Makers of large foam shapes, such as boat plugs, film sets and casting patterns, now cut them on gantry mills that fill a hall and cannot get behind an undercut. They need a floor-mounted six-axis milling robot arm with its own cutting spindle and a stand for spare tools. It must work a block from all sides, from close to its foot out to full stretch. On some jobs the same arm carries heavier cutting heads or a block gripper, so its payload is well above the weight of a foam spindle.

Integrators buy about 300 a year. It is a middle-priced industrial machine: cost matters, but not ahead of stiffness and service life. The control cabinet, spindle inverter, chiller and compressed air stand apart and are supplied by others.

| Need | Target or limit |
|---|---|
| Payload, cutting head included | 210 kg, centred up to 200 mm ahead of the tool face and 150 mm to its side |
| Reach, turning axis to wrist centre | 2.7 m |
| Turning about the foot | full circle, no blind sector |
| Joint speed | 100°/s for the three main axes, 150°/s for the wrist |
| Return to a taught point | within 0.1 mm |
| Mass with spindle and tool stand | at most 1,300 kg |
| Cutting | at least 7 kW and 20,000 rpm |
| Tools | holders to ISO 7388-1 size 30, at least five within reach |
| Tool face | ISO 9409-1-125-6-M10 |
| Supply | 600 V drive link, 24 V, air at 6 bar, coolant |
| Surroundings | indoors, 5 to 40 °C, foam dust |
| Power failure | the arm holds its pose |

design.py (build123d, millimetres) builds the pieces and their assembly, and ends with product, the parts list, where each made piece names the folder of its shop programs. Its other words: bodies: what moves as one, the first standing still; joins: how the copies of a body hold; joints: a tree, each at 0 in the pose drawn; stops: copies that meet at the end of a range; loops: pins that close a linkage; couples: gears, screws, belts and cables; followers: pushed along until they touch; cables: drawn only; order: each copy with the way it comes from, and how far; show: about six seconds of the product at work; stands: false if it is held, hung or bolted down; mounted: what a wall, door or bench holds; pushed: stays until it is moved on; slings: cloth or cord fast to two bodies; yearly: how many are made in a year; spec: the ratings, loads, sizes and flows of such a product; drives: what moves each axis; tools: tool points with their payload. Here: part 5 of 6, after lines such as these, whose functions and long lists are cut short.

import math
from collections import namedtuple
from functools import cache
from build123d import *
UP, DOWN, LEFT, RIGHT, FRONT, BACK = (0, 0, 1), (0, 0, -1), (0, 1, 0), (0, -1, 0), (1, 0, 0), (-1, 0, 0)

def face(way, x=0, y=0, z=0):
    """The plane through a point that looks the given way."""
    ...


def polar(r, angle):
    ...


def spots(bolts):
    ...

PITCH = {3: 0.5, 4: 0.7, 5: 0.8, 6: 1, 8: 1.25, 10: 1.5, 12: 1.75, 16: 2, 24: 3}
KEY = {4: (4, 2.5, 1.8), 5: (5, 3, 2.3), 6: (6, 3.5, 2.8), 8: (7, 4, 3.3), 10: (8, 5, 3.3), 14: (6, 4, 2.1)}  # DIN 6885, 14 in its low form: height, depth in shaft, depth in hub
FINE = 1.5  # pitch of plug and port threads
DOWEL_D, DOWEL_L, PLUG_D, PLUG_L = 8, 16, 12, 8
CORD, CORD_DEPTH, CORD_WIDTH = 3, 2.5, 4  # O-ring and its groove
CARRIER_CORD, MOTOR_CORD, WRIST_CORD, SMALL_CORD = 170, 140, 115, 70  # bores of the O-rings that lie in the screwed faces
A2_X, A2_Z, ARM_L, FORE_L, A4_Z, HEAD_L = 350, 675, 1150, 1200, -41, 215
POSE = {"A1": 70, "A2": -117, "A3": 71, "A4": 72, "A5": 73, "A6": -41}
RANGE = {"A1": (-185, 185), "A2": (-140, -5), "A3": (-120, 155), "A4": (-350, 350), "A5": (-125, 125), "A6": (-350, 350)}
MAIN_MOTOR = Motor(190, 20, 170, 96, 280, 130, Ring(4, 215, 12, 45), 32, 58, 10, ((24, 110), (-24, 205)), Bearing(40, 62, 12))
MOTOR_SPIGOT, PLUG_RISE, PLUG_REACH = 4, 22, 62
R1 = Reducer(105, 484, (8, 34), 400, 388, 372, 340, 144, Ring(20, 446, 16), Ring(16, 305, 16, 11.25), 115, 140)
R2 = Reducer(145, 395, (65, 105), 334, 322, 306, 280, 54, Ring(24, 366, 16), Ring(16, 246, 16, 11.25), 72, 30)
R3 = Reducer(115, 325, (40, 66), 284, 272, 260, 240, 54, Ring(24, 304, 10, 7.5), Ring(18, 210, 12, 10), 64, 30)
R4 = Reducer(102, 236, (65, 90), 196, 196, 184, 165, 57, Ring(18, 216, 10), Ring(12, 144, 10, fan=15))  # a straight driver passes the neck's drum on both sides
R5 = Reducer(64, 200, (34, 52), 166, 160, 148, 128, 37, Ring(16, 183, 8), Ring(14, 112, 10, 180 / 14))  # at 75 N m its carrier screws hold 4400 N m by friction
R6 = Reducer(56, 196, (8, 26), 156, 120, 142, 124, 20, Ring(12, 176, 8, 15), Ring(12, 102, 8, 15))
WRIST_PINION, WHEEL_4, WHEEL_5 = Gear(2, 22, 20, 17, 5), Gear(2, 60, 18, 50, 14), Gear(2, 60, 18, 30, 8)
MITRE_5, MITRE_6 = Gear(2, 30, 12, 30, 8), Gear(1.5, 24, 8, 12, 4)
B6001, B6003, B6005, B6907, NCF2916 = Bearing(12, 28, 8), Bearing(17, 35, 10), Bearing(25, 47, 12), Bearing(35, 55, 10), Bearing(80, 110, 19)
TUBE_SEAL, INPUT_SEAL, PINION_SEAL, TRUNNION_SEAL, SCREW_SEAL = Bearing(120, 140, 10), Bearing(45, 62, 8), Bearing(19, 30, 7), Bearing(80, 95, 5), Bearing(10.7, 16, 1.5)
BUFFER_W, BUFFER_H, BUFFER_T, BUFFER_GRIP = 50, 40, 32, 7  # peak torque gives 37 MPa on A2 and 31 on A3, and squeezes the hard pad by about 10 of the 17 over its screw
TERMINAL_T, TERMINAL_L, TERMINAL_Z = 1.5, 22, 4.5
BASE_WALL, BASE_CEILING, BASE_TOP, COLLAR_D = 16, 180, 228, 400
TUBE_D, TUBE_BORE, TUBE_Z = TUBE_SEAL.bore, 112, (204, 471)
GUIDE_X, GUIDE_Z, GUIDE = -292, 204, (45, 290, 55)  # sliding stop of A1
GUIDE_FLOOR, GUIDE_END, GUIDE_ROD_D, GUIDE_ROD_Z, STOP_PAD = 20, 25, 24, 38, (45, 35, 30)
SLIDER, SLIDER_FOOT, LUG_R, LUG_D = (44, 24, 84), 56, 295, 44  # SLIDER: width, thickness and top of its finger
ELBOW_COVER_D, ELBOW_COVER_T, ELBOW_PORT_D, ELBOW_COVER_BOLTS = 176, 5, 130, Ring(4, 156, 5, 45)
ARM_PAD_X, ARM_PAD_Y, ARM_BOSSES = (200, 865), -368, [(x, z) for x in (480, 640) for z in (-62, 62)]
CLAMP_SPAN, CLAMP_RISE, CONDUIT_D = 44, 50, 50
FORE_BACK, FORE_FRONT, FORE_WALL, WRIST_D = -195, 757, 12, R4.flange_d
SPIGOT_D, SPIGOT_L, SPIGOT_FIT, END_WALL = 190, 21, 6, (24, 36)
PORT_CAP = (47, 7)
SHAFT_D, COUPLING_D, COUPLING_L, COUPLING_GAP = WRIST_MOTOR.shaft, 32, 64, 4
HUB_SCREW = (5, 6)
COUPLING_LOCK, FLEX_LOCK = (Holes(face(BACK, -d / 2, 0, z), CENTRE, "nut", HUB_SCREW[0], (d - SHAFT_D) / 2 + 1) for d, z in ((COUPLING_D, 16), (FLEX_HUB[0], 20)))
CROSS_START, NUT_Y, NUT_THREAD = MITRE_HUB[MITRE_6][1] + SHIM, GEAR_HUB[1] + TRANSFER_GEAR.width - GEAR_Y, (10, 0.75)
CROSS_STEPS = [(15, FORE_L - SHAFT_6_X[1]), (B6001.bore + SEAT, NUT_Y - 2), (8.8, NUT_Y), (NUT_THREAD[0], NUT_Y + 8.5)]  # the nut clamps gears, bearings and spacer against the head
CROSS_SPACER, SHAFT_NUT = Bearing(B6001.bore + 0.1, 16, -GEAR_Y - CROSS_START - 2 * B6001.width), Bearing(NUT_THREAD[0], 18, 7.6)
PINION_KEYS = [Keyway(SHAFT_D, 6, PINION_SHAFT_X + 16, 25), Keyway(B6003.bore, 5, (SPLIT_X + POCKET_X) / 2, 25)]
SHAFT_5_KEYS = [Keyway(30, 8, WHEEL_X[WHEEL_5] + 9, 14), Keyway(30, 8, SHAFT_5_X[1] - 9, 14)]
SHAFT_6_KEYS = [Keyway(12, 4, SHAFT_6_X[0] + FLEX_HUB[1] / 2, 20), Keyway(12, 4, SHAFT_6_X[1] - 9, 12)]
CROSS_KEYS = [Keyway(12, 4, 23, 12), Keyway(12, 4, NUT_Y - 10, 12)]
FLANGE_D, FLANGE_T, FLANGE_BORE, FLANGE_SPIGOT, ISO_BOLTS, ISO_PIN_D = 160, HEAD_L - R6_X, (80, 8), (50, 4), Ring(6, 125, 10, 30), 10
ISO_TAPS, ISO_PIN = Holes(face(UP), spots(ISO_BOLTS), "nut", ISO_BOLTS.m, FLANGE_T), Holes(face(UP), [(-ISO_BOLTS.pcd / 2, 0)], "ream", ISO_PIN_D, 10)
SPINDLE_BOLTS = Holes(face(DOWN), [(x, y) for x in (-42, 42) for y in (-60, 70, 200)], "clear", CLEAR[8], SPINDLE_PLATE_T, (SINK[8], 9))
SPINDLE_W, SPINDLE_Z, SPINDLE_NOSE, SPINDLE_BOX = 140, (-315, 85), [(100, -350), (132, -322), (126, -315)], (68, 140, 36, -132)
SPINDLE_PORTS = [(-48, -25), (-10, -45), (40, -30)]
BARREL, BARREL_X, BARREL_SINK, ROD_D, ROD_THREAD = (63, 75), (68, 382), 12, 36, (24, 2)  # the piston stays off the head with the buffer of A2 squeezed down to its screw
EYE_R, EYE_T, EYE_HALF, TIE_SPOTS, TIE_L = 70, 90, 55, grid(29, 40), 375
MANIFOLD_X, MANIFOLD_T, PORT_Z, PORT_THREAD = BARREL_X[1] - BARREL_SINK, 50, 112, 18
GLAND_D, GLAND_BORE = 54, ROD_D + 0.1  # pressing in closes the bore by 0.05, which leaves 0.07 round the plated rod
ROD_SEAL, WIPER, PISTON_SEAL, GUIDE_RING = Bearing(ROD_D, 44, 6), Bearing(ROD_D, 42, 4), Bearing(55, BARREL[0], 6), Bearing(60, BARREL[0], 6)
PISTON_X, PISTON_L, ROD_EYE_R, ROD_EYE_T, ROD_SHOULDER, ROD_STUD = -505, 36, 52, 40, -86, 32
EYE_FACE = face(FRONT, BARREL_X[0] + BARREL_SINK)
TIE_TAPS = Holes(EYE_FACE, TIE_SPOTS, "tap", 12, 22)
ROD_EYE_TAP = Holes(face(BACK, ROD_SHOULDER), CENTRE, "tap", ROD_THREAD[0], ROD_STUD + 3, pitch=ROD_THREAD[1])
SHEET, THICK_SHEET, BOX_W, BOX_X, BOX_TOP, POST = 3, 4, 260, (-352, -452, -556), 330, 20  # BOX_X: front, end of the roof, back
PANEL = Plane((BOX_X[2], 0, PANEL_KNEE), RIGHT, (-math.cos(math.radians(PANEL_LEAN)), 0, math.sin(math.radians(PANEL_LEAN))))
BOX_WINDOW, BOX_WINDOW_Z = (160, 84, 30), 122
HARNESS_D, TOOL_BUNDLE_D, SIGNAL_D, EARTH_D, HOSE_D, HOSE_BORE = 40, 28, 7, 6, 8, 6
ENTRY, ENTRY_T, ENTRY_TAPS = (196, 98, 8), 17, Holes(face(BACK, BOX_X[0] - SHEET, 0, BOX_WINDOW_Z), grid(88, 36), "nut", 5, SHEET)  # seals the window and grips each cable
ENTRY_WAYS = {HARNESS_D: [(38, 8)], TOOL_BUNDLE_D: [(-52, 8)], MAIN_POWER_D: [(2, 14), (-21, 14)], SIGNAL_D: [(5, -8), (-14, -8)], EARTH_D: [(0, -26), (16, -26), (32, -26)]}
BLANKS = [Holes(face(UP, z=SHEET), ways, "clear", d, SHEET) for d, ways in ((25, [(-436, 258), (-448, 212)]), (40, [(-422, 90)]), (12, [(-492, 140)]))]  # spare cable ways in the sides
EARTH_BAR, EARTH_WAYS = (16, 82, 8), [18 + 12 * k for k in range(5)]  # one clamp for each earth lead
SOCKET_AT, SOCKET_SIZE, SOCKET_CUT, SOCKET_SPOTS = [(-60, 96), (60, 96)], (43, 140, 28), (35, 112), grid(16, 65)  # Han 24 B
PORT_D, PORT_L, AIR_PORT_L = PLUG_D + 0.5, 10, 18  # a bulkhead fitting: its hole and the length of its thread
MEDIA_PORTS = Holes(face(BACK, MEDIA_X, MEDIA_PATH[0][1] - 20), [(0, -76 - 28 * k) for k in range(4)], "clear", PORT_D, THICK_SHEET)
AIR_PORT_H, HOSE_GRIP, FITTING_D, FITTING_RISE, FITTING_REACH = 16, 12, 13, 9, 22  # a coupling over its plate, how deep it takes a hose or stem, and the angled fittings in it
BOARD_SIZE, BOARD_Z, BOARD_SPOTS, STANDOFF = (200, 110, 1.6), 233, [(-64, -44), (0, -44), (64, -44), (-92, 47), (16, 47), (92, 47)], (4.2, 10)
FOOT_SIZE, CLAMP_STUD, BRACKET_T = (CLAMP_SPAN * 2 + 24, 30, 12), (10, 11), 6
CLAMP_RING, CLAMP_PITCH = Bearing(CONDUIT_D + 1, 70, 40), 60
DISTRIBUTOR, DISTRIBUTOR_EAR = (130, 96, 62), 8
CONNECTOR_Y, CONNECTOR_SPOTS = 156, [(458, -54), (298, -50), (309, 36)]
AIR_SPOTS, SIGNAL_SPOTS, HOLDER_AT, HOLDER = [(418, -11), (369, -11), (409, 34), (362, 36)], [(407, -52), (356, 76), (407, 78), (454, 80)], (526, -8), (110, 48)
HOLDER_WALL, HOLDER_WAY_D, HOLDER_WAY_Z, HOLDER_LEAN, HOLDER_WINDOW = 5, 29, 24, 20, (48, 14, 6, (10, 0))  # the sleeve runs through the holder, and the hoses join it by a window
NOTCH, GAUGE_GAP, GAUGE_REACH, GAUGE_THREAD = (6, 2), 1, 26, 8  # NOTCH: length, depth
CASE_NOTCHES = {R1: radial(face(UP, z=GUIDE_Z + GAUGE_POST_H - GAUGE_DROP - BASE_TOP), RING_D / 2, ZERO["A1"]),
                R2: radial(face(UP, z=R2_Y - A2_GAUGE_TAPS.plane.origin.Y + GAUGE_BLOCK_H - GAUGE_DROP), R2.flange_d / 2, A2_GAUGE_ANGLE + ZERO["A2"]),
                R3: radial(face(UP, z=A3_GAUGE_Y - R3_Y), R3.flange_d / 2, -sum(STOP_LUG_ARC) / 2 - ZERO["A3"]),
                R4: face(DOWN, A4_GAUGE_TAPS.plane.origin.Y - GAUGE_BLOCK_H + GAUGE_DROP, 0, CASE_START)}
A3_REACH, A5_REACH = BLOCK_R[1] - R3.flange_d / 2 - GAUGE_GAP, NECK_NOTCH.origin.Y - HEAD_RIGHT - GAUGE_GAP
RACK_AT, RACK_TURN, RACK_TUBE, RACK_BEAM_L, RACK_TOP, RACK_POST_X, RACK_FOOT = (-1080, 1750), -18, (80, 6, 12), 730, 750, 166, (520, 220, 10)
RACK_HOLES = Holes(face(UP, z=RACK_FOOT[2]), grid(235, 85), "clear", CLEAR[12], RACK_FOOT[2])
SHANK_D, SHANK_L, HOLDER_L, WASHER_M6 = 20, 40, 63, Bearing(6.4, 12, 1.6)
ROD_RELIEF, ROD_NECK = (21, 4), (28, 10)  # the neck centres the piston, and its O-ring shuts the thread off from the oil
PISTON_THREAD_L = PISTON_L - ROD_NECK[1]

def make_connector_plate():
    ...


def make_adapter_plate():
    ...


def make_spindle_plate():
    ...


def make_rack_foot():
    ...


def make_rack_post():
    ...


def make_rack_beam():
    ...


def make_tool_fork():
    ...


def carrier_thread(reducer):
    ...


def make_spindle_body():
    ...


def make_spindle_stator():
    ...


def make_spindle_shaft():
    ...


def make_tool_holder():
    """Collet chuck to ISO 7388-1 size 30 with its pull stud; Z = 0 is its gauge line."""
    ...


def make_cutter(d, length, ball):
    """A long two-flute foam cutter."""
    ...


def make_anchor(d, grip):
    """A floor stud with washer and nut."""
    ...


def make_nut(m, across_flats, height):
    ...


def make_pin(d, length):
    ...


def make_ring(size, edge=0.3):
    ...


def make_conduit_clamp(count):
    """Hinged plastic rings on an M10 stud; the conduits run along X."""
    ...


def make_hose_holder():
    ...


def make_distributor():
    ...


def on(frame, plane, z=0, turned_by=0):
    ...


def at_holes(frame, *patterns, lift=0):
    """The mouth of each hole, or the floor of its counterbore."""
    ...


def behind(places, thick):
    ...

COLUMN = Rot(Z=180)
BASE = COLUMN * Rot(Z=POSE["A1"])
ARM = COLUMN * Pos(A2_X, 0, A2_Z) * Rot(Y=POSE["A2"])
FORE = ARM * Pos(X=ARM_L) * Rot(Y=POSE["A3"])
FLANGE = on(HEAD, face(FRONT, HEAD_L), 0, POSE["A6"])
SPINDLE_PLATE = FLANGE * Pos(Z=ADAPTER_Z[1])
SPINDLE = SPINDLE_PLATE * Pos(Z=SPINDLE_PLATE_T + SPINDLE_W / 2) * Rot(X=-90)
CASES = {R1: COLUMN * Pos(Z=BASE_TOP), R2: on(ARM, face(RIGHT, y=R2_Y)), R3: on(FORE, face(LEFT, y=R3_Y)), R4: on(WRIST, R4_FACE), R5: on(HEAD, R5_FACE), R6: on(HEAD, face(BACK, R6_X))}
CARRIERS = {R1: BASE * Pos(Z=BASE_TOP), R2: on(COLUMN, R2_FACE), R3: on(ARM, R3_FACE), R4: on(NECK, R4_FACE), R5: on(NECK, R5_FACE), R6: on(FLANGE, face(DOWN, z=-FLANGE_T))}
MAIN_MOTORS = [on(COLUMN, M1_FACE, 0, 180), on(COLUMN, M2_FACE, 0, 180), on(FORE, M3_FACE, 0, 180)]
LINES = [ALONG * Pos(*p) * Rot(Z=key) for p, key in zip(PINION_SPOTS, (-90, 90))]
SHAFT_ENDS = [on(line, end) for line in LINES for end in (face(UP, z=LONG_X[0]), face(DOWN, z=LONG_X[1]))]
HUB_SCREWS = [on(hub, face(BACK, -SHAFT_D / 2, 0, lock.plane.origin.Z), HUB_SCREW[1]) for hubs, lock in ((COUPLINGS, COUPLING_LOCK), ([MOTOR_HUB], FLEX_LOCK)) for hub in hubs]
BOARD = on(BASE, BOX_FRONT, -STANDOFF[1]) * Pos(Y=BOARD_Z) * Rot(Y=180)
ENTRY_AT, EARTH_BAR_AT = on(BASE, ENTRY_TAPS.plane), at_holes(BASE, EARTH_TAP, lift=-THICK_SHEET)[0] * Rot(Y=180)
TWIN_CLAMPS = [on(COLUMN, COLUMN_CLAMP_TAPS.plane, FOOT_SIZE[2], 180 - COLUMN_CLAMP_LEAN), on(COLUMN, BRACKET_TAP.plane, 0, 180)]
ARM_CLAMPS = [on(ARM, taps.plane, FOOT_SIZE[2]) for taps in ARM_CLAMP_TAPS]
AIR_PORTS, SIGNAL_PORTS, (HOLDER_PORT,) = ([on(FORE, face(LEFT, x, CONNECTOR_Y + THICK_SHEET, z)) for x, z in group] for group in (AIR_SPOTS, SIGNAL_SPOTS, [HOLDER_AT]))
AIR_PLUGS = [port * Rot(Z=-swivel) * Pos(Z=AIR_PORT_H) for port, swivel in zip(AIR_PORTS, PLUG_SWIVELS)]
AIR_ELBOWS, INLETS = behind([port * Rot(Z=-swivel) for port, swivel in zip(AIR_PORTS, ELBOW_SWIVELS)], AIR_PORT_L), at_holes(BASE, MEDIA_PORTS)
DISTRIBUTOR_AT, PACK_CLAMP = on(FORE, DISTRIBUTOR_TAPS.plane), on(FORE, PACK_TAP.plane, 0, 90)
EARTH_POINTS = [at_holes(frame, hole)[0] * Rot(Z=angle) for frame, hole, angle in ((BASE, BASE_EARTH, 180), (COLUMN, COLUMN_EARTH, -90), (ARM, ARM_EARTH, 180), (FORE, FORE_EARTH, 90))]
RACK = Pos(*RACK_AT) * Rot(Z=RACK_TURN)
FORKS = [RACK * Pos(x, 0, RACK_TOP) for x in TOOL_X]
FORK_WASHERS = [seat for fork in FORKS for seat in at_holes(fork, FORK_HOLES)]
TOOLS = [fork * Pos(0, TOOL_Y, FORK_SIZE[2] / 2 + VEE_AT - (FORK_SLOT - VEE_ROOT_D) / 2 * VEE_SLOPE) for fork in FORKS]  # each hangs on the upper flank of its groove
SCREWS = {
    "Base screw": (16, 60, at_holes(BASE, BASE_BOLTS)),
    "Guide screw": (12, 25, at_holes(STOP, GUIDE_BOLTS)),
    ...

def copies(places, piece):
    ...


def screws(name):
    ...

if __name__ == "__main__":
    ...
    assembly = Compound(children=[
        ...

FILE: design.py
        *copies(behind(TWIN_CLAMPS[1:], BRACKET_T), make_nut(CLAMP_STUD[0], 16, 5)),  # Clamp nut
        *copies([*ARM_CLAMPS, PACK_CLAMP], make_conduit_clamp(1)),  # Conduit clamp
        DISTRIBUTOR_AT * make_distributor(),  # Distributor-1
        on(FORE, face(RIGHT, y=CONNECTOR_Y + THICK_SHEET)) * make_connector_plate(),  # Connector plate-1
        HOLDER_PORT * make_hose_holder(),  # Hose holder-1
        *copies(at_holes(FLANGE, ISO_PIN, lift=-10), make_pin(ISO_PIN_D, 20)),  # Flange pin
        FLANGE * make_adapter_plate(),  # Adapter plate-1
        SPINDLE_PLATE * make_spindle_plate(),  # Spindle plate-1
        SPINDLE * make_spindle_body(),  # Spindle body-1
        SPINDLE * make_spindle_stator(),  # Spindle stator-1
        SPINDLE * make_spindle_shaft(),  # Spindle shaft-1
        RACK * make_rack_foot(),  # Rack foot-1
        *copies(at_holes(RACK, RACK_HOLES), make_anchor(12, RACK_FOOT[2])),  # Rack anchor
        *copies([RACK * Pos(x, 0, RACK_FOOT[2]) for x in (-RACK_POST_X, RACK_POST_X)], make_rack_post()),  # Rack post
        RACK * Pos(Z=RACK_TOP - RACK_TUBE[0] / 2) * make_rack_beam(),  # Rack beam-1
        *copies(FORKS, make_tool_fork()),  # Tool fork
        *copies(FORK_WASHERS, make_ring(WASHER_M6, 0)),  # Fork washer
        *copies(TOOLS, make_tool_holder()),  # Tool holder
        *copies([TOOLS[k] * Pos(Z=-HOLDER_L) for k in (0, 3)], make_cutter(10, 170, True)),  # Ball cutter
        *copies([TOOLS[k] * Pos(Z=-HOLDER_L) for k in (2, 4, 5)], make_cutter(20, 190, False)),  # Flat cutter
        *screws("Base screw"),  # Base screw
        *screws("Guide screw"),  # Guide screw
        *screws("Box screw"),  # Box screw
        *screws("Post screw"),  # Post screw
        *screws("Media bracket screw"),  # Media bracket screw
        *screws("Socket screw"),  # Socket screw
        *screws("Earth screw"),  # Earth screw
        *screws("Entry screw"),  # Entry screw
        *screws("Gauge post screw"),  # Gauge post screw
        *screws("Gauge block screw"),  # Gauge block screw
        *screws("Gauge bar screw"),  # Gauge bar screw
        *screws("Blanking screw"),  # Blanking screw
        *screws("Bonding screw"),  # Bonding screw
        *screws("Board screw"),  # Board screw
        *screws("Fork screw"),  # Fork screw
        *screws("Ring screw"),  # Ring screw
        *screws("Cheek screw"),  # Cheek screw
        *screws("Main motor screw"),  # Main motor screw
        *screws("Gear screw"),  # Gear screw
        *screws("Pivot screw"),  # Pivot screw
        *screws("Cap screw"),  # Cap screw
        *screws("Bracket screw"),  # Bracket screw
        *screws("Foot screw"),  # Foot screw
        *screws("Hub screw"),  # Hub screw
        *screws("Elbow screw"),  # Elbow screw
        *screws("Elbow cover screw"),  # Elbow cover screw
        *screws("Pin screw"),  # Pin screw
        *screws("Buffer screw"),  # Buffer screw
        *screws("A3 case screw"),  # A3 case screw
        *screws("Wrist motor screw"),  # Wrist motor screw
        *screws("Wrist screw"),  # Wrist screw
        *screws("A4 case screw"),  # A4 case screw
        *screws("Carrier screw"),  # Carrier screw
        *screws("Distributor screw"),  # Distributor screw
        *screws("Connector plate screw"),  # Connector plate screw
        *screws("Neck screw"),  # Neck screw
        *screws("A5 carrier screw"),  # A5 carrier screw
        *screws("Trunnion screw"),  # Trunnion screw
        *screws("A5 case screw"),  # A5 case screw
        *screws("A6 case screw"),  # A6 case screw
        *screws("Sleeve screw"),  # Sleeve screw
        *screws("Round cover screw"),  # Round cover screw
        *screws("Oval cover screw"),  # Oval cover screw
        *screws("Flange screw"),  # Flange screw
        *screws("Adapter screw"),  # Adapter screw
        *screws("Plate screw"),  # Plate screw
        *screws("Spindle screw"),  # Spindle screw
    ])


# ======== The product
def each(name, *numbers):
    """Names of copies: those with the given numbers, or every screw of that name."""
    return [f"{name}-{k}" for k in numbers or range(1, len(SCREWS[name][2]) + 1)]


def run(name, first, last):
    return each(name, *range(first, last + 1))


def first(*names):
    return [copy for name in names for copy in (each(name) if name in SCREWS else each(name, 1))]


def point(frame, *xyz):
    return [round(v, 3) for v in (frame * Pos(*xyz) if xyz else frame).position]


def way(frame, direction=UP):
    return [round(v, 6) for v in ((frame * Pos(*direction)).position - frame.position)]


def made(material, finish, *names, **more):
    return {name: {"folder": name.lower().replace(" ", "_"), "material": material, "finish": finish, **more} for name in names}


def thread(male, d, start, end, pitch=None):
    return {"male": male, "d": d, "pitch": pitch or PITCH[d], "from": list(start), "to": list(end)}


def stud(d, length, pitch=None):
    return [thread(True, d, (0, 0, 0), (0, 0, -length), pitch)]


def bought(name, grams, finish="steel", material="steel", **more):
    return {"bought": name, "grams": grams, "finish": finish, "material": material, **more}


def face_ring(bore):
    return {"bought": f"ORING {bore:g}x{CORD}", "finish": "black rubber", "material": "rubber FKM"}


def o_ring(spigot):
    return face_ring(spigot - 2 * CORD_DEPTH)


ORANGE, BLACK, MOTOR_BLACK = "#dd641c paint", "#26272b paint", "#1d1e21 paint"
PAINTED_OVER = [f"{name} screw" for name in ("Ring", "Cheek", "Hub", "Elbow", "A3 case", "Wrist", "A4 case", "Neck", "A6 case", "Round cover", "Oval cover")]
RATIO = {1: 57, 2: 251, 3: 237, 4: 56, 5: 58, 6: 141}
# catalogue name; grams of case, carrier, main bearing, input, disc, crank
REDUCERS = {R1: ("hollow cycloidal reducer, 4400 N m", 25000, 43000, 1900, 13000, 9500, 1300), R2: ("cycloidal reducer, 7000 N m", 25000, 32000, 1800, 1300, 14500, 2400),
            R3: ("cycloidal reducer, 4900 N m", 13000, 18500, 1000, 1500, 7700, 1800), R4: ("hollow cycloidal reducer, 1400 N m, tilting moment 3500 N m", 7500, 13000, 550, 1400),
            R5: ("cycloidal reducer, 1200 N m, tilting moment 3400 N m", 3500, 5000, 300, 500), R6: ("cycloidal reducer, 600 N m, tilting moment 1200 N m", 2900, 4000, 250, 140)}
# Both windings give 76 V at 1000 rpm. The fastest motor turns at 5150 rpm and so needs 391 V, of the 424 V that the 600 V link gives.
MAIN_SERVO = "AC servo motor 400 V 9.5 kW at 4500 rpm, 30 N m at stall, 80 N m peak, 5400 rpm top, with 24 V brake, resolver and shaft seal"
WRIST_SERVO = "AC servo motor 400 V 4.5 kW at 4500 rpm, 12 N m at stall, 30 N m peak, 5400 rpm top, with 24 V brake, resolver and shaft seal"
SPINDLE_UNIT = "liquid-cooled electrospindle motor 380 V 8 kW 24000 rpm, ISO 30, with air tool release and clamp sensors"
FLUID_COUPLING = "self-closing bulkhead coupling for air or coolant, 10 bar, with push-in ports for 8 mm hose"
TOOTHED_HUB = "steel hub of a curved-tooth coupling, size 19, keyed bore"
PRESET_TOOL = "preset tool: ISO 7388-1 A30 collet chuck with pull stud and foam cutter"
BEARINGS = {"Pinion bearing": "BEARING 6003", "Small bearing": "BEARING 6001", "Neck bearing": "ball bearing 6907", "Wheel bearing": "BEARING 6005",
            "Support bearing": "full-complement cylindrical roller bearing NCF 2916, 80x110x19, C3",
            "Pivot bearing": "sealed spherical roller bearing BS2-2210-2RS", "Rod bearing": "sealed spherical roller bearing BS2-2207-2RS"}


def reducer_pieces(axis, reducer):
    title, *grams = REDUCERS[reducer]
    name, bolts = f"{title}, {RATIO[axis]}:1" + ", with zero notch" * (reducer in CASE_NOTCHES), reducer.carrier_bolts
    parts = {f"A{axis} {part}": bought(name, g) for part, g in zip(("reducer case", "reducer carrier", "main bearing", "reducer input", "cycloid disc", "crank"), grams)}
    parts[f"A{axis} reducer case"]["finish"] = ORANGE
    if reducer is not R5:
        parts[f"A{axis} reducer carrier"]["threads"] = [thread(False, bolts.m, (*p, 0), (*p, carrier_thread(reducer))) for p in spots(bolts)]
    return {**parts, f"A{axis} lip seal": bought(name, reducer.race // 4, "black rubber", "rubber FKM"), f"A{axis} O-ring": o_ring(reducer.pilot)}


def case_side(axis):
    return first(f"A{axis} reducer case", f"A{axis} lip seal") + each(f"A{axis} main bearing", 1, 2)


def carrier_side(axis):
    return first(f"A{axis} reducer carrier") + (run(f"A{axis} cycloid disc", 1, 2) + run(f"A{axis} crank", 1, 3) if axis < 4 else [])


def stator_side(axis):
    if axis < 4:
        return [f"Main {part}-{axis}" for part in ("motor stator", "motor housing", "motor brake", "motor resolver", "power plug", "signal plug")]
    return [f"Wrist motor {part}-{axis - 3}" for part in ("stator", "housing", "brake", "resolver")] + run("Wrist motor plug", 2 * axis - 7, 2 * axis - 6)


def rotor(axis):
    return f"Main motor rotor-{axis}" if axis < 4 else f"Wrist motor rotor-{axis - 3}"


def motor_balls(axis):
    return run("Main motor bearing", 2 * axis - 1, 2 * axis) if axis < 4 else run("Wrist motor bearing", 2 * axis - 7, 2 * axis - 6)


def motor_unit(axis):
    return [*stator_side(axis), *motor_balls(axis), rotor(axis)]


def rings(name, *numbers):
    return each(f"{name} inner", *numbers) + each(f"{name} outer", *numbers)


def earth_point(k):
    return [f"Earth terminal-{k}", f"Bonding screw-{k}"]


def hinge(name, fixed, moving, frame, axis=UP):
    limits = {"range": [limit - POSE[name] for limit in RANGE[name]]} if name in RANGE else {}
    return {"name": name, "type": "hinge", "on": fixed, "moves": moving, "at": point(frame), "axis": way(frame, axis), **limits}


def shaft(name, fixed, frame):
    return hinge(name, fixed, name, frame)


def geared(follower, driver, ratio, *between, **more):
    return {"follows": follower, "drive": driver, "ratio": ratio, "between": list(between), **more}


def put(names, frame=Location(), direction=UP, travel=150, **more):
    return {"put": [names] if isinstance(names, str) else names, "from": way(frame, direction), "travel": travel, **more}


def led(names, frame, *moves):
    return {"put": [names], "path": [way(frame, move) for move in moves]}


def aside(name, start, steps, *placing, **more):
    """A group that is built on the bench and then put in."""
    return [{"group": name, "steps": [{"put": [start] if isinstance(start, str) else start}, *steps]}, put("@" + name, *placing, **more)]


def fasten(name, start=1, end=None):
    _, length, places = SCREWS[name]
    return put(run(name, start, end or len(places)), places[start - 1], UP, length + 10)


def one_by_one(name, start, places, travel=40):
    return [put(f"{name}-{start + k}", place, UP, travel) for k, place in enumerate(places)]


def fit_reducer(axis, reducer, *steps):
    side = UP if reducer is R5 else DOWN
    unit = case_side(axis) + carrier_side(axis) + first(f"A{axis} reducer input") * (axis not in (2, 3))
    sealed = [put(f"A{axis} O-ring-1", CASES[reducer], tuple(-Vector(side)), 250), put(f"Dowel-{axis}", CARRIERS[reducer], DOWN, 30)]
    return aside(f"reducer {axis}", unit, [*sealed, *steps], CASES[reducer], side, 260)


def fit_main_motor(axis, *gears):
    place = MAIN_MOTORS[axis - 1]
    steps = [*[put(gear, place, DOWN, 120) for gear in gears], put(f"Gear screw-{axis}", place, DOWN, 200)]
    return [*aside(f"motor {axis}", motor_unit(axis), steps, place, UP, 420), fasten("Main motor screw", 4 * axis - 3, 4 * axis)]


def lock_hub(k):
    return put(f"Hub set screw-{k}", HUB_SCREWS[k - 1], UP, 20)


def fit_wrist_motor(k):
    line = LINES[k - 1]
    return [*aside(f"drive shaft {k}", f"Long shaft-{k}", [put(f"Shaft end-{n}", SHAFT_ENDS[n - 1], DOWN, 40) for n in (2 * k - 1, 2 * k)], line, DOWN, 1020),
            *aside(f"motor {k + 3}", motor_unit(k + 3), [put(f"Coupling-{2 * k - 1}", line, UP, 50), lock_hub(2 * k - 1)], line, DOWN, 120), fasten("Wrist motor screw", 4 * k - 3, 4 * k)]


def fit_pinion(k):
    line = LINES[k - 1]
    return [put(f"Pinion seal-{k}", line), put(rings("Pinion bearing", 2 * k - 1), line),
            *aside(f"pinion shaft {k}", f"Pinion shaft-{k}", [put(f"Coupling key-{k}", line, FRONT, 20), put(f"Coupling-{2 * k}", line, DOWN, 50), lock_hub(2 * k)], line, DOWN),
            put(f"Pinion key-{k}", line, FRONT, 20), put(f"Wrist pinion-{k}", line), put(rings("Pinion bearing", 2 * k), line)]


def fit_cross_shaft(k, holder, frame, *before):
    bevel = [put(f"Small key-{2 * k + 1}", frame, FRONT, 20), put(f"Small mitre gear-{k + 1}", frame), put(f"Small shim-{k}", frame)]
    steps = [*before, put(rings("Small bearing", 2 * k - 1), frame, DOWN), *aside(f"cross shaft {k}", f"Cross shaft-{k}", bevel, frame, DOWN), put(f"Bearing spacer-{k}", frame), put(rings("Small bearing", 2 * k), frame),
             put(f"Small key-{2 * k + 2}", frame, FRONT, 60), put(f"Transfer gear-{k}", frame), put(f"Lock nut-{k}", frame)]
    return [*aside(f"cartridge {k}", holder, steps[:-2], frame), fasten("Trunnion screw" if k == 1 else "Sleeve screw"), *steps[-2:]]


def fit_earth(k):
    return [put(name, EARTH_POINTS[k - 1], UP, 30) for name in earth_point(k)]


def cable(d, finish, *legs):
    """Legs are (body, frame, points); a point may carry its direction as three more numbers."""
    marks = [(body, frame, mark) for body, frame, *some in legs for mark in some]
    places = [Vector(point(frame, *mark[:3])) for _, frame, mark in marks]
    chords = [(b - a).normalized() / (b - a).length for a, b in zip(places, places[1:])]
    smooth = [(a + b).normalized() for a, b in zip([chords[0], *chords], [*chords, chords[-1]])]
    return {"d": d, "finish": finish, "through": [[body, list(p), way(frame, mark[3:]) if mark[3:] else list(s)] for (body, frame, mark), p, s in zip(marks, places, smooth)]}


def plugged(body, plug):
    return body, plug, (PLUG_REACH, 0, PLUG_RISE, *BACK)


def clamped(body, clamp, tier=0):
    return body, clamp, *[(x, 0, CLAMP_RISE - FOOT_SIZE[2] + tier * CLAMP_PITCH, *FRONT) for x in (-CLAMP_RING.width / 2, CLAMP_RING.width / 2)]


def socket_back(k, x=0, y=0):
    return "base", on(BASE, PANEL) * Pos(*SOCKET_AT[k]), (x, y, -16, *DOWN)


def lead(d, *legs):
    return cable(d, "black rubber", *legs)


def earth(*legs):
    return cable(EARTH_D, "#9fb52a plastic", *legs)


def bonded(body, k):
    return body, EARTH_POINTS[k], (TERMINAL_L, 0, TERMINAL_Z, *BACK)


def from_distributor(x, z):
    return "forearm", DISTRIBUTOR_AT, (x, DISTRIBUTOR[1] / 2, z, *LEFT)


def from_board(spot):
    return "base", BOARD, (*spot, BOARD_SIZE[2], *UP), (*spot, 16, *UP)


def entering(d, k):
    """Through its way in the cable entry, which grips it."""
    return "base", ENTRY_AT, *[(*ENTRY_WAYS[d][k], z, *DOWN) for z in (ENTRY_T + 4, -20)]


def up_the_tube(d, k, x, y, sag):
    """From the cable entry in a loop of slack, and up through A1; it is untwisted in the middle of that axis' range."""
    across, down = ENTRY_WAYS[d][k]
    return entering(d, k), ("base", BASE, (-290, across, BOX_WINDOW_Z - down - 6), (-140, (across + y) / 2, sag, *FRONT), (x, y, BASE_CEILING - 10, *UP)), ("column", COLUMN, (x, y, TUBE_Z[1] + 14, *UP))


def from_earth_bar(k, side):
    return "base", EARTH_BAR_AT, (side * EARTH_BAR[0] / 2, EARTH_WAYS[k], EARTH_BAR[2] / 2, side, 0, 0), (side * 28, EARTH_WAYS[k], 26, *UP)


def service_loop(y):
    """One turn of slack beside the shaft guards: the wrist comes out far enough to unplug motor 6."""
    return "forearm", FORE, *[(FORE_FRONT - SPIGOT_L - 322 + x, y + 4 * k, A4_Z + z) for k, (x, z) in enumerate(polar(50, 180 + 90 * k) for k in range(6))]


def along_forearm(k):
    """Lead k of the six that run back from the distributor, past motor 3."""
    out, up = 13 * (k % 2), 15 * (k // 2)
    return (from_distributor(out - 40, 20 + up), ("forearm", FORE, (290, 108 + out, 128 + up, *BACK), (-70, 112 + out, 130 + up, *BACK), (-140 - up, 114 + out, 60, *DOWN)))


def from_pack(across, up):
    """Out of the mouth of the tool pack's conduit, in its clamp on the forearm."""
    return "forearm", PACK_CLAMP, (CLAMP_RING.width / 2, across, CLAMP_RISE - FOOT_SIZE[2] + up, *FRONT)


def in_holder(along):
    """A place on the way through the hose holder, from its middle."""
    return "forearm", HOLDER_PORT * Rot(Z=90 + HOLDER_LEAN), (along, 0, HOLDER_WAY_Z, *FRONT)


def at_fitting(fitting, heading):
    return "forearm", fitting, (FITTING_REACH, 0, FITTING_RISE, *heading)


def supply_hose(k, x, y, *behind_plate):
    """From its inlet, outside the box and into the base, up through A1 and along the tool pack to the back of its coupling on the forearm."""
    high, low = -MEDIA_PORTS.points[k][1], 96 + 10 * k
    return cable(HOSE_D, HOSE_FINISH[k], ("base", INLETS[k], (0, 0, -AIR_PORT_L, *DOWN)),
                 ("base", BASE, (-344, 134, (2 * high + low) / 3, 0.04, -1, (low - high) / 80), (-343, 112, (high + 2 * low) / 3, 0.08, -1, (low - high) / 80), (-312, 80, low, *FRONT),
                  (-140, 78, low - 56, *FRONT), (x, y, BASE_CEILING - 10, *UP)),
                 ("column", COLUMN, (x, y, TUBE_Z[1] + 14, *UP)), *TOOL_PACK, from_pack(6, 0), ("forearm", FORE, *behind_plate), at_fitting(AIR_ELBOWS[k], BACK))


def to_spindle(*end):
    """From the hose holder, through a loop of slack, to the top of the spindle."""
    loop = (470, 178, -215), (513, 172, -345), (640, 168, -350), (753, 168, -213), (873, 168, -44), (1123, 168, 63), (1350, 190, 122)
    return in_holder(HOLDER[0] / 2), ("forearm", FORE, *loop), ("flange", SPINDLE, (15, 55, 345, -0.6, -0.8, 0), *end)


def spindle_lead(d, finish, *end):
    """Out of the tool pack and over the forearm into the hose holder."""
    return cable(d, finish, from_pack(-6, 0), ("forearm", FORE, (556, 150, 108)), in_holder(-HOLDER[0] / 2), *to_spindle(*end))


def spindle_hose(k, over_plate, *end):
    """From the plug in coupling k, through the window of the hose holder into the sleeve."""
    level = AIR_PORT_H + FITTING_RISE
    marks = [(*spot, level, *FRONT) for spot in (*over_plate, (-HOLDER[0] / 2, 5 - 10 * k))]
    return cable(HOSE_D, HOSE_FINISH[k], at_fitting(AIR_PLUGS[k], FRONT), ("forearm", HOLDER_PORT, *marks), *to_spindle(*end))


def spindle_port(k):
    return *SPINDLE_PORTS[k], SPINDLE_Z[1] + 14, *DOWN


def posed(seconds, revolutions, **angles):
    return {"move": {**{axis: angle - POSE[axis] for axis, angle in angles.items()}, "spindle": 360 * revolutions}, "seconds": seconds}


CONDUIT, AIR_BLUE, HOSE_GREY, SLEEVE_D = "#232427 plastic", "#5f7fa8 plastic", "#5d6062 plastic", 28
HOSE_FINISH = [AIR_BLUE, HOSE_GREY, AIR_BLUE, HOSE_GREY]  # air for tool release, coolant flow, air for taper cleaning, coolant return
CONDUIT_MOUTHS = [("column", COLUMN, (-24, 24, 610, 0, 0.2, 0.98)), ("column", COLUMN, (26, -8, 610, 0.1, 0.3, 0.95))]
HARNESS = [CONDUIT_MOUTHS[0],
           ("column", COLUMN, (-38, 82, 730), (-115, 160, 758)), clamped("column", TWIN_CLAMPS[0]), ("column", COLUMN, (-425, 140, 552)), clamped("column", TWIN_CLAMPS[1]),
           ("column", COLUMN, (-440, -225, 460), (-220, -350, 430), (150, -320, 408)), ("lower arm", ARM, (-60, -272, 12, 0.95, 0, -0.3))]  # as far as the mouth of the lower arm
TOOL_PACK = [CONDUIT_MOUTHS[1],
             ("column", COLUMN, (8, 96, 745), (-85, 205, 772)), clamped("column", TWIN_CLAMPS[0], 1), ("column", COLUMN, (-465, 182, 540)), clamped("column", TWIN_CLAMPS[1], 1),
             ("column", COLUMN, (-485, -265, 450), (-230, -410, 415), (150, -418, 408)), ("lower arm", ARM, (-60, ARM_PAD_Y - CLAMP_RISE, 16, 0.95, 0, -0.3)), *[clamped("lower arm", clamp) for clamp in ARM_CLAMPS],
             ("forearm", FORE, (140, -430, 0), (400, -320, 110)), ("forearm", PACK_CLAMP, (-2 * CLAMP_RING.width, 0, CLAMP_RISE - FOOT_SIZE[2], *FRONT))]  # as far as its last clamp
SLIDER_TRAVEL = GUIDE[1] / 2 - GUIDE_END - STOP_PAD[2] - SLIDER_FOOT / 2

product = {
    "name": "Six-axis milling robot, 210 kg payload, 2.7 m reach",
    "yearly": 300,
    "pieces": {
        **made("ductile iron", BLACK, "Base"),
        **made("ductile iron", ORANGE, "Column", "Lower arm", "Wrist neck"),
        **made("aluminium A356", ORANGE, "Forearm", "Swing head"),
        **made("aluminium 6061-T6", ORANGE, "Motor carrier", "Gear housing", "Round cover", "Oval cover", "Elbow cover"),
        **made("aluminium 6061-T6", "aluminium", "Adapter plate", "Spindle plate", "Box post", "Shaft guard"),
        **made("case-hardening steel 16MnCr5", "steel", "A1 pinion", "Wrist pinion", "A4 wheel", "A5 wheel", "Transfer gear", "Idler gear", "A6 inner shaft"),
        **made("alloy steel 42CrMo4", "steel", "Pinion shaft", "A5 hollow shaft", "Idler pin"),
        **made("alloy steel 42CrMo4", "steel", "Cross shaft", threads=[thread(True, NUT_THREAD[0], (0, 0, NUT_Y), (0, 0, CROSS_STEPS[-1][1]), NUT_THREAD[1])]),
        **made("alloy steel 42CrMo4", "chrome", "Piston rod", threads=[thread(True, ROD_THREAD[0], (0, 0, a), (0, 0, b), ROD_THREAD[1]) for a, b in (
            (PISTON_X, PISTON_X + PISTON_THREAD_L - ROD_RELIEF[1]), (ROD_SHOULDER + ROD_RELIEF[1], ROD_SHOULDER + ROD_STUD))]),
        **made("alloy steel 42CrMo4", "blackened steel", "Pivot pin", "Rod pin", "Guide rod"),
        **made("structural steel S355", "blackened steel", "Long shaft", "Shaft end"),
        **made("steel C45", "blackened steel", "Tool flange", "Coupling", "Trunnion", "Bearing sleeve", "End washer", "Eye spacer", "Bearing spacer", "Pivot cap", "Stop guide", "Stop slider",
               "Gauge post", "Gauge block", "Gauge bar"),
        **made("structural steel S355", BLACK, "Cylinder head"),
        **made("structural steel S355", BLACK, "Cylinder eye", threads=[thread(False, TIE_TAPS.d, (EYE_FACE.origin.X, *p), (EYE_FACE.origin.X - TIE_TAPS.depth, *p)) for p in TIE_SPOTS]),
        **made("structural steel S355", BLACK, "Rod eye", threads=[thread(False, ROD_THREAD[0], (ROD_SHOULDER, 0, 0), (ROD_SHOULDER + ROD_EYE_TAP.depth, 0, 0), ROD_THREAD[1])]),
        **made("ductile iron", "steel", "Piston", threads=[thread(False, ROD_THREAD[0], (0, 0, 0), (0, 0, PISTON_L), ROD_THREAD[1])]),
        **made("structural steel S355", "zinc steel", "Cylinder barrel"),
        **made("structural steel S355", "chrome", "Cable tube"),
        **made("phosphor bronze", "bronze", "Rod gland"),
        **made("mild steel S235", BLACK, "Box body", "Plug panel", "Box side", "Clamp foot", "Hose bracket", "Media bracket", "Connector plate", "Rack foot", "Rack post", "Rack beam"),
        **made("acetal (POM)", "black plastic", "Tool fork"),
        **made("rubber NBR", "black rubber", "Oval gasket", "Box gasket"),
        **made("FR4", "green plastic", "Resolver board"),
        **{name: piece for axis, reducer in enumerate(REDUCERS, 1) for name, piece in reducer_pieces(axis, reducer).items()},
        "Main motor housing": bought(MAIN_SERVO, 6500, MOTOR_BLACK, "aluminium"), "Main motor stator": bought(MAIN_SERVO, 10500, "copper"), "Main motor brake": bought(MAIN_SERVO, 2300),
        "Main motor rotor": bought(MAIN_SERVO, 6200, threads=[thread(False, 10, (0, 0, -MAIN_MOTOR.shaft_l), (0, 0, 24 - MAIN_MOTOR.shaft_l))]),
        "Main motor resolver": bought(MAIN_SERVO, 250), "Main power plug": bought(MAIN_SERVO, 220, "nickel"), "Main signal plug": bought(MAIN_SERVO, 120, "nickel"),
        "Wrist motor housing": bought(WRIST_SERVO, 2800, MOTOR_BLACK, "aluminium"), "Wrist motor stator": bought(WRIST_SERVO, 3600, "copper"), "Wrist motor brake": bought(WRIST_SERVO, 700),
        "Wrist motor rotor": bought(WRIST_SERVO, 2400), "Wrist motor resolver": bought(WRIST_SERVO, 220), "Wrist motor plug": bought(WRIST_SERVO, 120, "nickel"),
        "Main motor bearing": bought(MAIN_SERVO, 120), "Wrist motor bearing": bought(WRIST_SERVO, 45),
        "Spindle body": bought(SPINDLE_UNIT, 14500, "#d8dade paint", "aluminium", threads=[thread(False, 8, (x, SPINDLE_W / 2, -y), (x, SPINDLE_W / 2 - 16, -y)) for x, y in SPINDLE_BOLTS.points]),
        "Spindle stator": bought(SPINDLE_UNIT, 7500, "copper"), "Spindle shaft": bought(SPINDLE_UNIT, 7000),
        **{f"{name} {side}": {"bought": title, "material": "steel", "finish": "steel"} for name, title in BEARINGS.items() for side in ("inner", "outer")},
        "Motor coupling hub": bought(f"{TOOTHED_HUB} {SHAFT_D}", 110, threads=[thread(False, FLEX_LOCK.d, FLEX_LOCK.plane.origin, (-SHAFT_D / 2, 0, FLEX_LOCK.plane.origin.Z))]),
        "Shaft coupling hub": bought(f"{TOOTHED_HUB} {MITRE_6.bore}", 145), "Hub set screw": {"bought": "ISO4026 M{}x{}".format(*HUB_SCREW)},
        "Coupling sleeve": bought("sleeve of a curved-tooth coupling, size 19, 16 N m, 32 N m peak", 33, "white plastic", "PA6"),
        "Needle bearing": bought("needle bearing HK1210", 5), "Thrust bearing": bought("needle thrust bearing AXK1226 with two AS washers", 10),
        **{name: bought("radial shaft seal {}x{}x{}".format(*size), size.outside // 4, "black rubber", "rubber FKM") for name, size in (("Tube seal", TUBE_SEAL), ("Input seal", INPUT_SEAL), ("Pinion seal", PINION_SEAL), ("Trunnion seal", TRUNNION_SEAL))},
        "Round cover O-ring": o_ring(R5.flange_d + 2), "Elbow cover O-ring": o_ring(ELBOW_PORT_D), "Barrel O-ring": o_ring(BARREL[1]), "Piston O-ring": o_ring(ROD_NECK[0]),
        "Gland O-ring": o_ring(GLAND_D), "Sealing washer": bought("bonded washer M10", 1, "zinc steel"), "Port washer": bought("bonded washer M12", 1, "zinc steel"), "Accumulator washer": bought("bonded washer M18", 3, "zinc steel"),
        **{name: bought(title + " {}x{}x{}".format(*size), 4, "blue plastic", "TPU") for name, title, size in (
            ("Piston seal", "U-cup piston seal, 400 bar,", PISTON_SEAL), ("Rod seal", "U-cup rod seal, 400 bar,", ROD_SEAL), ("Rod wiper", "rod wiper seal", WIPER))},
        "Guide ring": bought("slit piston guide ring {}x{}x{}".format(*GUIDE_RING), 4, "brown plastic", "PTFE", flexible=True), "Sealing cap": bought("rubber-covered sealing cap {}x{}".format(*PORT_CAP), 12, "black rubber", "rubber NBR"),
        "Wave washer": bought("wave washer for a 35 mm ball bearing, 3 high when free", 1, "blackened steel", "spring steel"), "Idler spacer": bought("ground spacer ring 12x16x2", 1),
        "Carrier O-ring": face_ring(CARRIER_CORD), "Motor O-ring": face_ring(MOTOR_CORD), "Wrist O-ring": face_ring(WRIST_CORD), "Small O-ring": face_ring(SMALL_CORD),
        "Large mitre gear": bought("hardened and ground mitre gear, module 2, 30 teeth", 250), "Small mitre gear": bought("hardened and ground mitre gear, module 1.5, 24 teeth", 55),
        "Large shim": bought("shim washer DIN 988 30x42x1", 5), "Small shim": bought("shim washer DIN 988 12x18x1", 1),
        **{name: bought(f"retaining clip DIN 471 {d}", d // 8, "blackened steel", "spring steel", flexible=True) for name, d in (("A4 circlip", WHEEL_4.bore), ("A5 circlip", WHEEL_5.bore), ("Bearing circlip", B6005.bore), ("Idler circlip", B6001.bore))},
        **{name: {"bought": f"parallel key DIN 6885 {w.key}x{KEY[w.key][0]}x{w.length}", "material": "steel", "finish": "steel"} for name, w in (
            ("Coupling key", PINION_KEYS[0]), ("Long key", SHAFT_6_KEYS[0]), ("Pinion key", PINION_KEYS[1]), ("Wheel key", SHAFT_5_KEYS[0]), ("Small key", CROSS_KEYS[0]))},
        **{name: {"bought": f"ISO4762 M{m}x{length}", **({"finish": ORANGE} if name in PAINTED_OVER else {})} for name, (m, length, _) in SCREWS.items()},
        "Anchor bolt": bought("resin floor anchor M24 with nut and washer", 350, "zinc steel"), "Rack anchor": bought("floor anchor M12 with nut and washer", 40, "zinc steel"),
        "Set screw": {"bought": "ISO4026 M6x6"}, "Earth nut": {"bought": "ISO7040 M8"}, "Earth bar": bought("earth terminal bar, five screw clamps for 10 mm2", 85, "brass", "brass"),
        "Clamp nut": {"bought": "ISO4035 M10"}, "Earth terminal": bought("ring terminal M6, 10 mm2", 4, "nickel", "copper"),
        "Lock nut": bought("self-locking shaft nut GUK M10x0.75", 9, "zinc steel", threads=[thread(False, NUT_THREAD[0], (0, 0, 0), (0, 0, SHAFT_NUT.width), NUT_THREAD[1])]),

        "Panel nut": bought("panel nut M12x1.5", 6, "nickel", "brass", threads=[thread(False, PLUG_D, (0, 0, 0), (0, 0, 5), FINE)]),
        "Fork washer": {"bought": "ISO7089 M6"}, "Tie rod": {"bought": f"ROD M12x{TIE_L}"}, "Tie nut": {"bought": "ISO7040 M12"}, "Standoff": {"bought": f"STANDOFF M3x{STANDOFF[1]}"},  # tie rods are 8.8
        "Dowel": {"bought": f"ISO2338 {DOWEL_D}x{DOWEL_L}"}, "Flange pin": {"bought": f"ISO2338 {ISO_PIN_D}x20"},
        "Stop buffer": bought(f"polyurethane stop buffer {BUFFER_W}x{BUFFER_H}x{BUFFER_T}, 60 Shore D", 70, "white plastic", "TPU"), "Ring buffer": bought("polyurethane buffer 45x35x30 with a 24 mm bore, 60 Shore D", 40, "white plastic", "TPU"),
        "Oil plug": bought("screw plug DIN 906 M12x1.5", 6, threads=stud(PLUG_D, PLUG_L, FINE)),
        **{name: bought(f"zeroing gauge cartridge M8 with cap, reach {reach:g}", 20, threads=stud(GAUGE_THREAD, 8))
           for name, reach in (("Zeroing cartridge", GAUGE_REACH), ("A3 zeroing cartridge", A3_REACH), ("A5 zeroing cartridge", A5_REACH))},
        "Line plug": bought("hexagon screw plug M12x1.5, 400 bar", 18, "zinc steel", threads=stud(PLUG_D, PLUG_L, FINE)),
        "Accumulator": bought("diaphragm accumulator 0.95 l 350 bar with rupture disc", 5200, BLACK, threads=stud(PORT_THREAD, 14, FINE)),
        "Pressure gauge": bought("pressure gauge 63 mm, 400 bar", 200, "stainless steel", threads=stud(PLUG_D, PLUG_L, FINE)),
        "Bellows": bought("rod bellows 36/54 of rubber-coated fabric, 12 folds, 60 to 380 long, with gauze breathers", 90, "black rubber", "fabric"),
        "Bellows clip": bought("ear clip 58", 8, "stainless steel", "stainless steel 304"), "Rod clip": bought("ear clip 40", 6, "stainless steel", "stainless steel 304"),
        "Filling valve": bought("filling and test coupling M12x1.5 with check valve and cap, 400 bar", 60, "zinc steel", threads=stud(PLUG_D, PLUG_L, FINE)),
        "Cable entry": bought("split cable entry frame with gasket and strain-relief grommets, IP65", 300, "black plastic", "PA6"),
        "Edge seal": bought("edge seal strip with a round bead, for 4 mm sheet", 12, "black rubber", "rubber EPDM"),
        **{name: bought(f"blind grommet {ways.d}", ways.d // 6, "light grey plastic", "rubber EPDM") for name, ways in zip(("Blanking plug", "Large blanking plug", "Small blanking plug"), BLANKS)},
        "Tube bush": bought("cable protection bush for a 112 mm bore", 30, "black plastic", "PA6"), "Rating plate": bought("self-adhesive rating plate", 17, "aluminium", "aluminium"),
        "Power socket": bought("industrial socket Han 24 B with six modules, 690 V 70 A", 420, "aluminium", "aluminium"),
        "Signal socket": bought("round keyed signal socket, 24 V 4 A", 35, "nickel", "brass", threads=stud(PLUG_D, PORT_L, FINE)),
        "Air coupling": bought(FLUID_COUPLING, 25, "copper", "brass", threads=stud(PLUG_D, AIR_PORT_L, FINE)), "Coupling plug": bought(FLUID_COUPLING, 22, "copper", "brass"),
        "Hose elbow": bought("push-in elbow with stem, for 8 mm hose, 10 bar", 22, "nickel", "brass"),
        "Twin clamp": bought("twin conduit clamp 50", 220, "black plastic", "PA6", threads=stud(*CLAMP_STUD)), "Conduit clamp": bought("conduit clamp 50", 120, "black plastic", "PA6", threads=stud(*CLAMP_STUD)),
        "Hose holder": bought("hose outlet 110 with strain relief", 170, "#b5343f plastic", "PA6", threads=stud(PLUG_D, PORT_L, FINE)),
        "Distributor": bought("cable distributor box, 690 V 70 A", 900, "black plastic", "PA6"),
        "Tool holder": bought(PRESET_TOOL, 650), "Ball cutter": bought(PRESET_TOOL, 190), "Flat cutter": bought(PRESET_TOOL, 450),
    },
    "bodies": {
        "base": ["Base-1"],
        "stop slider": ["Stop slider-1"],
        "column": [*first("Column", "A1 O-ring", "Ring screw", "Tube seal", "Cheek screw", "Pivot pin", "Pivot screw", "Pivot bearing inner", "Pivot cap", "Cap screw", "Clamp foot", "Hose bracket", "Bracket screw", "Clamp nut", "Gauge block", "Rating plate", "Blanking screw"),
                   *case_side(1), *carrier_side(2), *stator_side(1), *stator_side(2), *motor_balls(1), *motor_balls(2), "Dowel-2", *run("Main motor screw", 1, 8), *each("Twin clamp", 1, 2), *each("Foot screw", 1, 2), *each("Oil plug", 1, 2, 16, 17),
                   "Carrier O-ring-2", *each("Motor O-ring", 1, 2), *earth_point(2), "Zeroing cartridge-2", *each("Gauge block screw", 1, 2)],
        "lower arm": [*first("Lower arm", "A2 O-ring", "Hub screw", "Elbow screw", "Elbow cover", "Elbow cover O-ring", "Elbow cover screw", "Rod pin", "Pin screw", "Rod bearing inner"), *case_side(2), *carrier_side(3), "Dowel-3",
                      *each("Eye spacer", 1, 2), *each("Stop buffer", 1, 2), *each("Buffer screw", 1, 2), *each("Clamp foot", 2, 3), *run("Foot screw", 3, 6), *each("Conduit clamp", 1, 2), *each("Oil plug", 3, 4), "A3 zeroing cartridge-1",
                      "Carrier O-ring-3", *earth_point(3)],
        "forearm": [*first("Forearm", "A3 O-ring", "A3 case screw", "Input seal", "Motor carrier", "Gear housing", "A4 O-ring", "Wrist screw", "A4 case screw", "Carrier screw", "Wrist motor screw", "Distributor", "Distributor screw",
                           "Connector plate", "Connector plate screw", "Hose holder", "Wheel bearing outer"), *case_side(3), *case_side(4), *[name for axis in (3, 4, 5, 6) for name in stator_side(axis)], *run("Main motor screw", 9, 12),
                    *motor_balls(3), *motor_balls(4), *each("Dowel", 7, 8), *each("Pinion seal", 1, 2), *run("Pinion bearing outer", 1, 4), *each("Stop buffer", 3, 4), *each("Buffer screw", 3, 4), *run("Oil plug", 5, 8), *run("Air coupling", 1, 4), *run("Signal socket", 2, 5),
                    *run("Panel nut", 2, 10), *run("Coupling plug", 1, 4), *run("Hose elbow", 1, 4), "Conduit clamp-3", "Wrist O-ring-2", *earth_point(4), *each("Shaft guard", 1, 2), *each("Wave washer", 1, 2)],
        "wrist neck": [*first("Wrist neck", "Neck screw", "A5 carrier screw", "Trunnion", "Trunnion screw", "Support bearing inner", "Wrist O-ring", "Small O-ring"), *carrier_side(4), *carrier_side(5), *each("Dowel", 4, 5),
                       *each("Neck bearing outer", 1, 2), *each("Small bearing outer", 1, 2), *each("Oil plug", 9, 10), "Sealing cap-1", "Zeroing cartridge-3", "Gauge block-2", *each("Gauge block screw", 3, 4)],
        "swing head": [*first("Swing head", "A5 O-ring", "A6 O-ring", "A5 case screw", "A6 case screw", "Round cover", "Round cover O-ring", "Round cover screw", "Oval cover", "Oval gasket", "Oval cover screw", "Bearing sleeve", "Sleeve screw",
                              "Idler pin", "Idler circlip", "Support bearing outer", "Trunnion seal"), *case_side(5), *case_side(6), *each("Small bearing outer", 3, 4), *each("Small bearing inner", 5, 6), *run("Oil plug", 11, 14),
                       *first("Idler spacer", "A5 zeroing cartridge", "Gauge bar", "Gauge bar screw"), "Zeroing cartridge-4"],
        "flange": [*first("Tool flange", "Flange screw", "Flange pin", "Adapter plate", "Adapter screw", "Spindle plate", "Plate screw", "Spindle screw", "Spindle body", "Spindle stator"), *carrier_side(6), "Dowel-6", *run("Dowel", 9, 12), "Small O-ring-2"],
        "spindle": ["Spindle shaft-1"],
        "cylinder": [*first("Cylinder eye", "Cylinder barrel", "Cylinder head", "Rod gland", "Gland O-ring", "Rod seal", "Pressure gauge", "Filling valve", "Bellows", "Bellows clip", "Pivot bearing outer"),
                     *each("Barrel O-ring", 1, 2), *run("Tie rod", 1, 4), *run("Tie nut", 1, 4), *each("Accumulator", 1, 2), *each("Accumulator washer", 1, 2), *run("Port washer", 1, 3), "Line plug-1", "Rod wiper-1"],
        "piston rod": [*first("Piston rod", "Piston", "Rod eye", "Rod bearing outer", "Piston seal", "Piston O-ring", "Rod clip"), *each("Guide ring", 1, 2)],
        "rotor 1": [rotor(1), "A1 pinion-1", "End washer-1", "Gear screw-1"],
        "centre gear": ["A1 reducer input-1"],
        **{f"rotor {axis}": [rotor(axis), f"A{axis} reducer input-1", f"Gear screw-{axis}", *more] for axis, more in ((2, []), (3, ["Sealing washer-1"]))},
        **{f"rotor {k + 3}": [rotor(k + 3), *[f"{name}-{k}" for name in ("Long shaft", "Pinion shaft", "Wrist pinion", "Pinion key", "Coupling key")],
                              *[copy for name in ("Shaft end", "Coupling", "Hub set screw", "Pinion bearing inner") for copy in each(name, 2 * k - 1, 2 * k)]] for k in (1, 2)},
        "rotor 5 with A4": motor_balls(5),
        "rotor 6 with A5": motor_balls(6),
        "input 4": first("A4 reducer input", "A4 wheel", "A4 circlip"),
        "hollow shaft": [*first("A5 hollow shaft", "A5 wheel", "A5 circlip", "Wheel bearing inner", "Bearing circlip", "Large mitre gear", "Large shim"), *each("Wheel key", 1, 2), *each("Neck bearing inner", 1, 2), *run("Needle bearing", 1, 3)],
        "input 5": ["A5 reducer input-1", "Large mitre gear-2", "Large shim-2", "Wheel key-3"],
        "rotor 6": [rotor(6), *first("A6 inner shaft", "Motor coupling hub", "Shaft coupling hub", "Coupling sleeve", "Small mitre gear", "Long key", "Small key"), *each("Thrust bearing", 1, 2), "Hub set screw-5"],
        **{name: [f"Cross shaft-{k}", f"Small mitre gear-{k + 1}", f"Small shim-{k}", f"Bearing spacer-{k}", f"Transfer gear-{k}", f"Lock nut-{k}", *each("Small key", 2 * k + 1, 2 * k + 2), *each("Small bearing inner", 2 * k - 1, 2 * k)]
           for k, name in enumerate(("cross shaft", "counter shaft"), 1)},
        "idler": ["Idler gear-1", *each("Small bearing outer", 5, 6)],
        "input 6": ["A6 reducer input-1", "Small mitre gear-4", "Small shim-3", "Small key-2"],
    },
    # Of the press fits, ring buffers and the cuffs of the bellows are stretched on, standoffs are self-clinching, hose elbows are pushed into collets,
    # and dowels, bushes, lip seals, the cap and needle cups are drawn without their oversize
    "joins": [
        *[[a, b, "press"] for a, b in [
            ("Cable tube-1", "Base-1"), ("Tube seal-1", "Column-1"), ("Input seal-1", "Forearm-1"), ("Idler pin-1", "Swing head-1"), ("Rod gland-1", "Cylinder head-1"),
            ("Sealing cap-1", "Wrist neck-1"), ("Trunnion seal-1", "Swing head-1"), ("Pivot bearing outer-1", "Cylinder eye-1"), ("Rod bearing outer-1", "Rod eye-1"), ("Flange pin-1", "Tool flange-1"), ("Support bearing outer-1", "Swing head-1"),
            ("A5 wheel-1", "A5 hollow shaft-1"), ("Large mitre gear-1", "A5 hollow shaft-1"), ("Large mitre gear-2", "A5 reducer input-1"),
            ("Small mitre gear-1", "A6 inner shaft-1"), ("Small mitre gear-4", "A6 reducer input-1"), ("A4 wheel-1", "A4 reducer input-1"), ("Shaft coupling hub-1", "A6 inner shaft-1"),
            ("Tube bush-1", "Cable tube-1"), ("Tube bush-2", "Base-1"),
            ("Bellows-1", "Rod gland-1"), ("Bellows-1", "Piston rod-1"),
            *[(f"{name}-{k}", host) for k in (1, 2) for name, host in (("Ring buffer", "Guide rod-1"), ("Pinion seal", "Motor carrier-1"), ("Wrist pinion", f"Pinion shaft-{k}"))],
            *[(f"Hose elbow-{k}", f"Air coupling-{k}") for k in range(1, 5)], *[(f"Dowel-{axis}", f"A{axis} reducer carrier-1") for axis in RATIO]]],
        *[[f"{name}-{k}", host, "press"] for name, numbers, host in (
            ("Standoff", range(1, 7), "Box body-1"), ("Dowel", (7, 8), "Gear housing-1"), ("Pinion bearing outer", (1, 3), "Motor carrier-1"), ("Dowel", (9, 10), "Adapter plate-1"), ("Dowel", (11, 12), "Spindle body-1"),
            ("Needle bearing", (1, 2, 3), "A5 hollow shaft-1"), ("Wheel bearing inner", (1,), "A5 hollow shaft-1"), ("Eye spacer", (1, 2), "Rod bearing inner-1"),
            ("Neck bearing inner", (1, 2), "A5 hollow shaft-1"), ("Neck bearing outer", (2,), "Wrist neck-1"), ("Support bearing inner", (1,), "Trunnion-1"),
            ("Small bearing outer", (1, 2), "Trunnion-1"), ("Small bearing outer", (3, 4), "Bearing sleeve-1"), ("Small bearing outer", (5, 6), "Idler gear-1"),
            ("Pinion bearing inner", (1, 2), "Pinion shaft-1"), ("Pinion bearing inner", (3, 4), "Pinion shaft-2"), ("Small bearing inner", (1,), "Cross shaft-1"), ("Small bearing inner", (3,), "Cross shaft-2")) for k in numbers],
        *[[post, other, "weld"] for post in each("Rack post", 1, 2) for other in ("Rack foot-1", "Rack beam-1")],  # MAG fillets
        *[[f"Shaft end-{k}", f"Long shaft-{(k + 1) // 2}", "weld"] for k in range(1, 5)],  # TIG all round; the shaft is then straightened and balanced
        ["Bellows clip-1", "Bellows-1", "clamp"], ["Rod clip-1", "Bellows-1", "clamp"],
        ["Rating plate-1", "Column-1", "glue"], *[[guard, "Motor carrier-1", "glue"] for guard in each("Shaft guard", 1, 2)],
        *[[f"Tool holder-{k}", f"Tool fork-{k}", "snap"] for k in range(1, 7)], *[[f"Coupling plug-{k}", f"Air coupling-{k}", "snap"] for k in range(1, 5)],
    ],
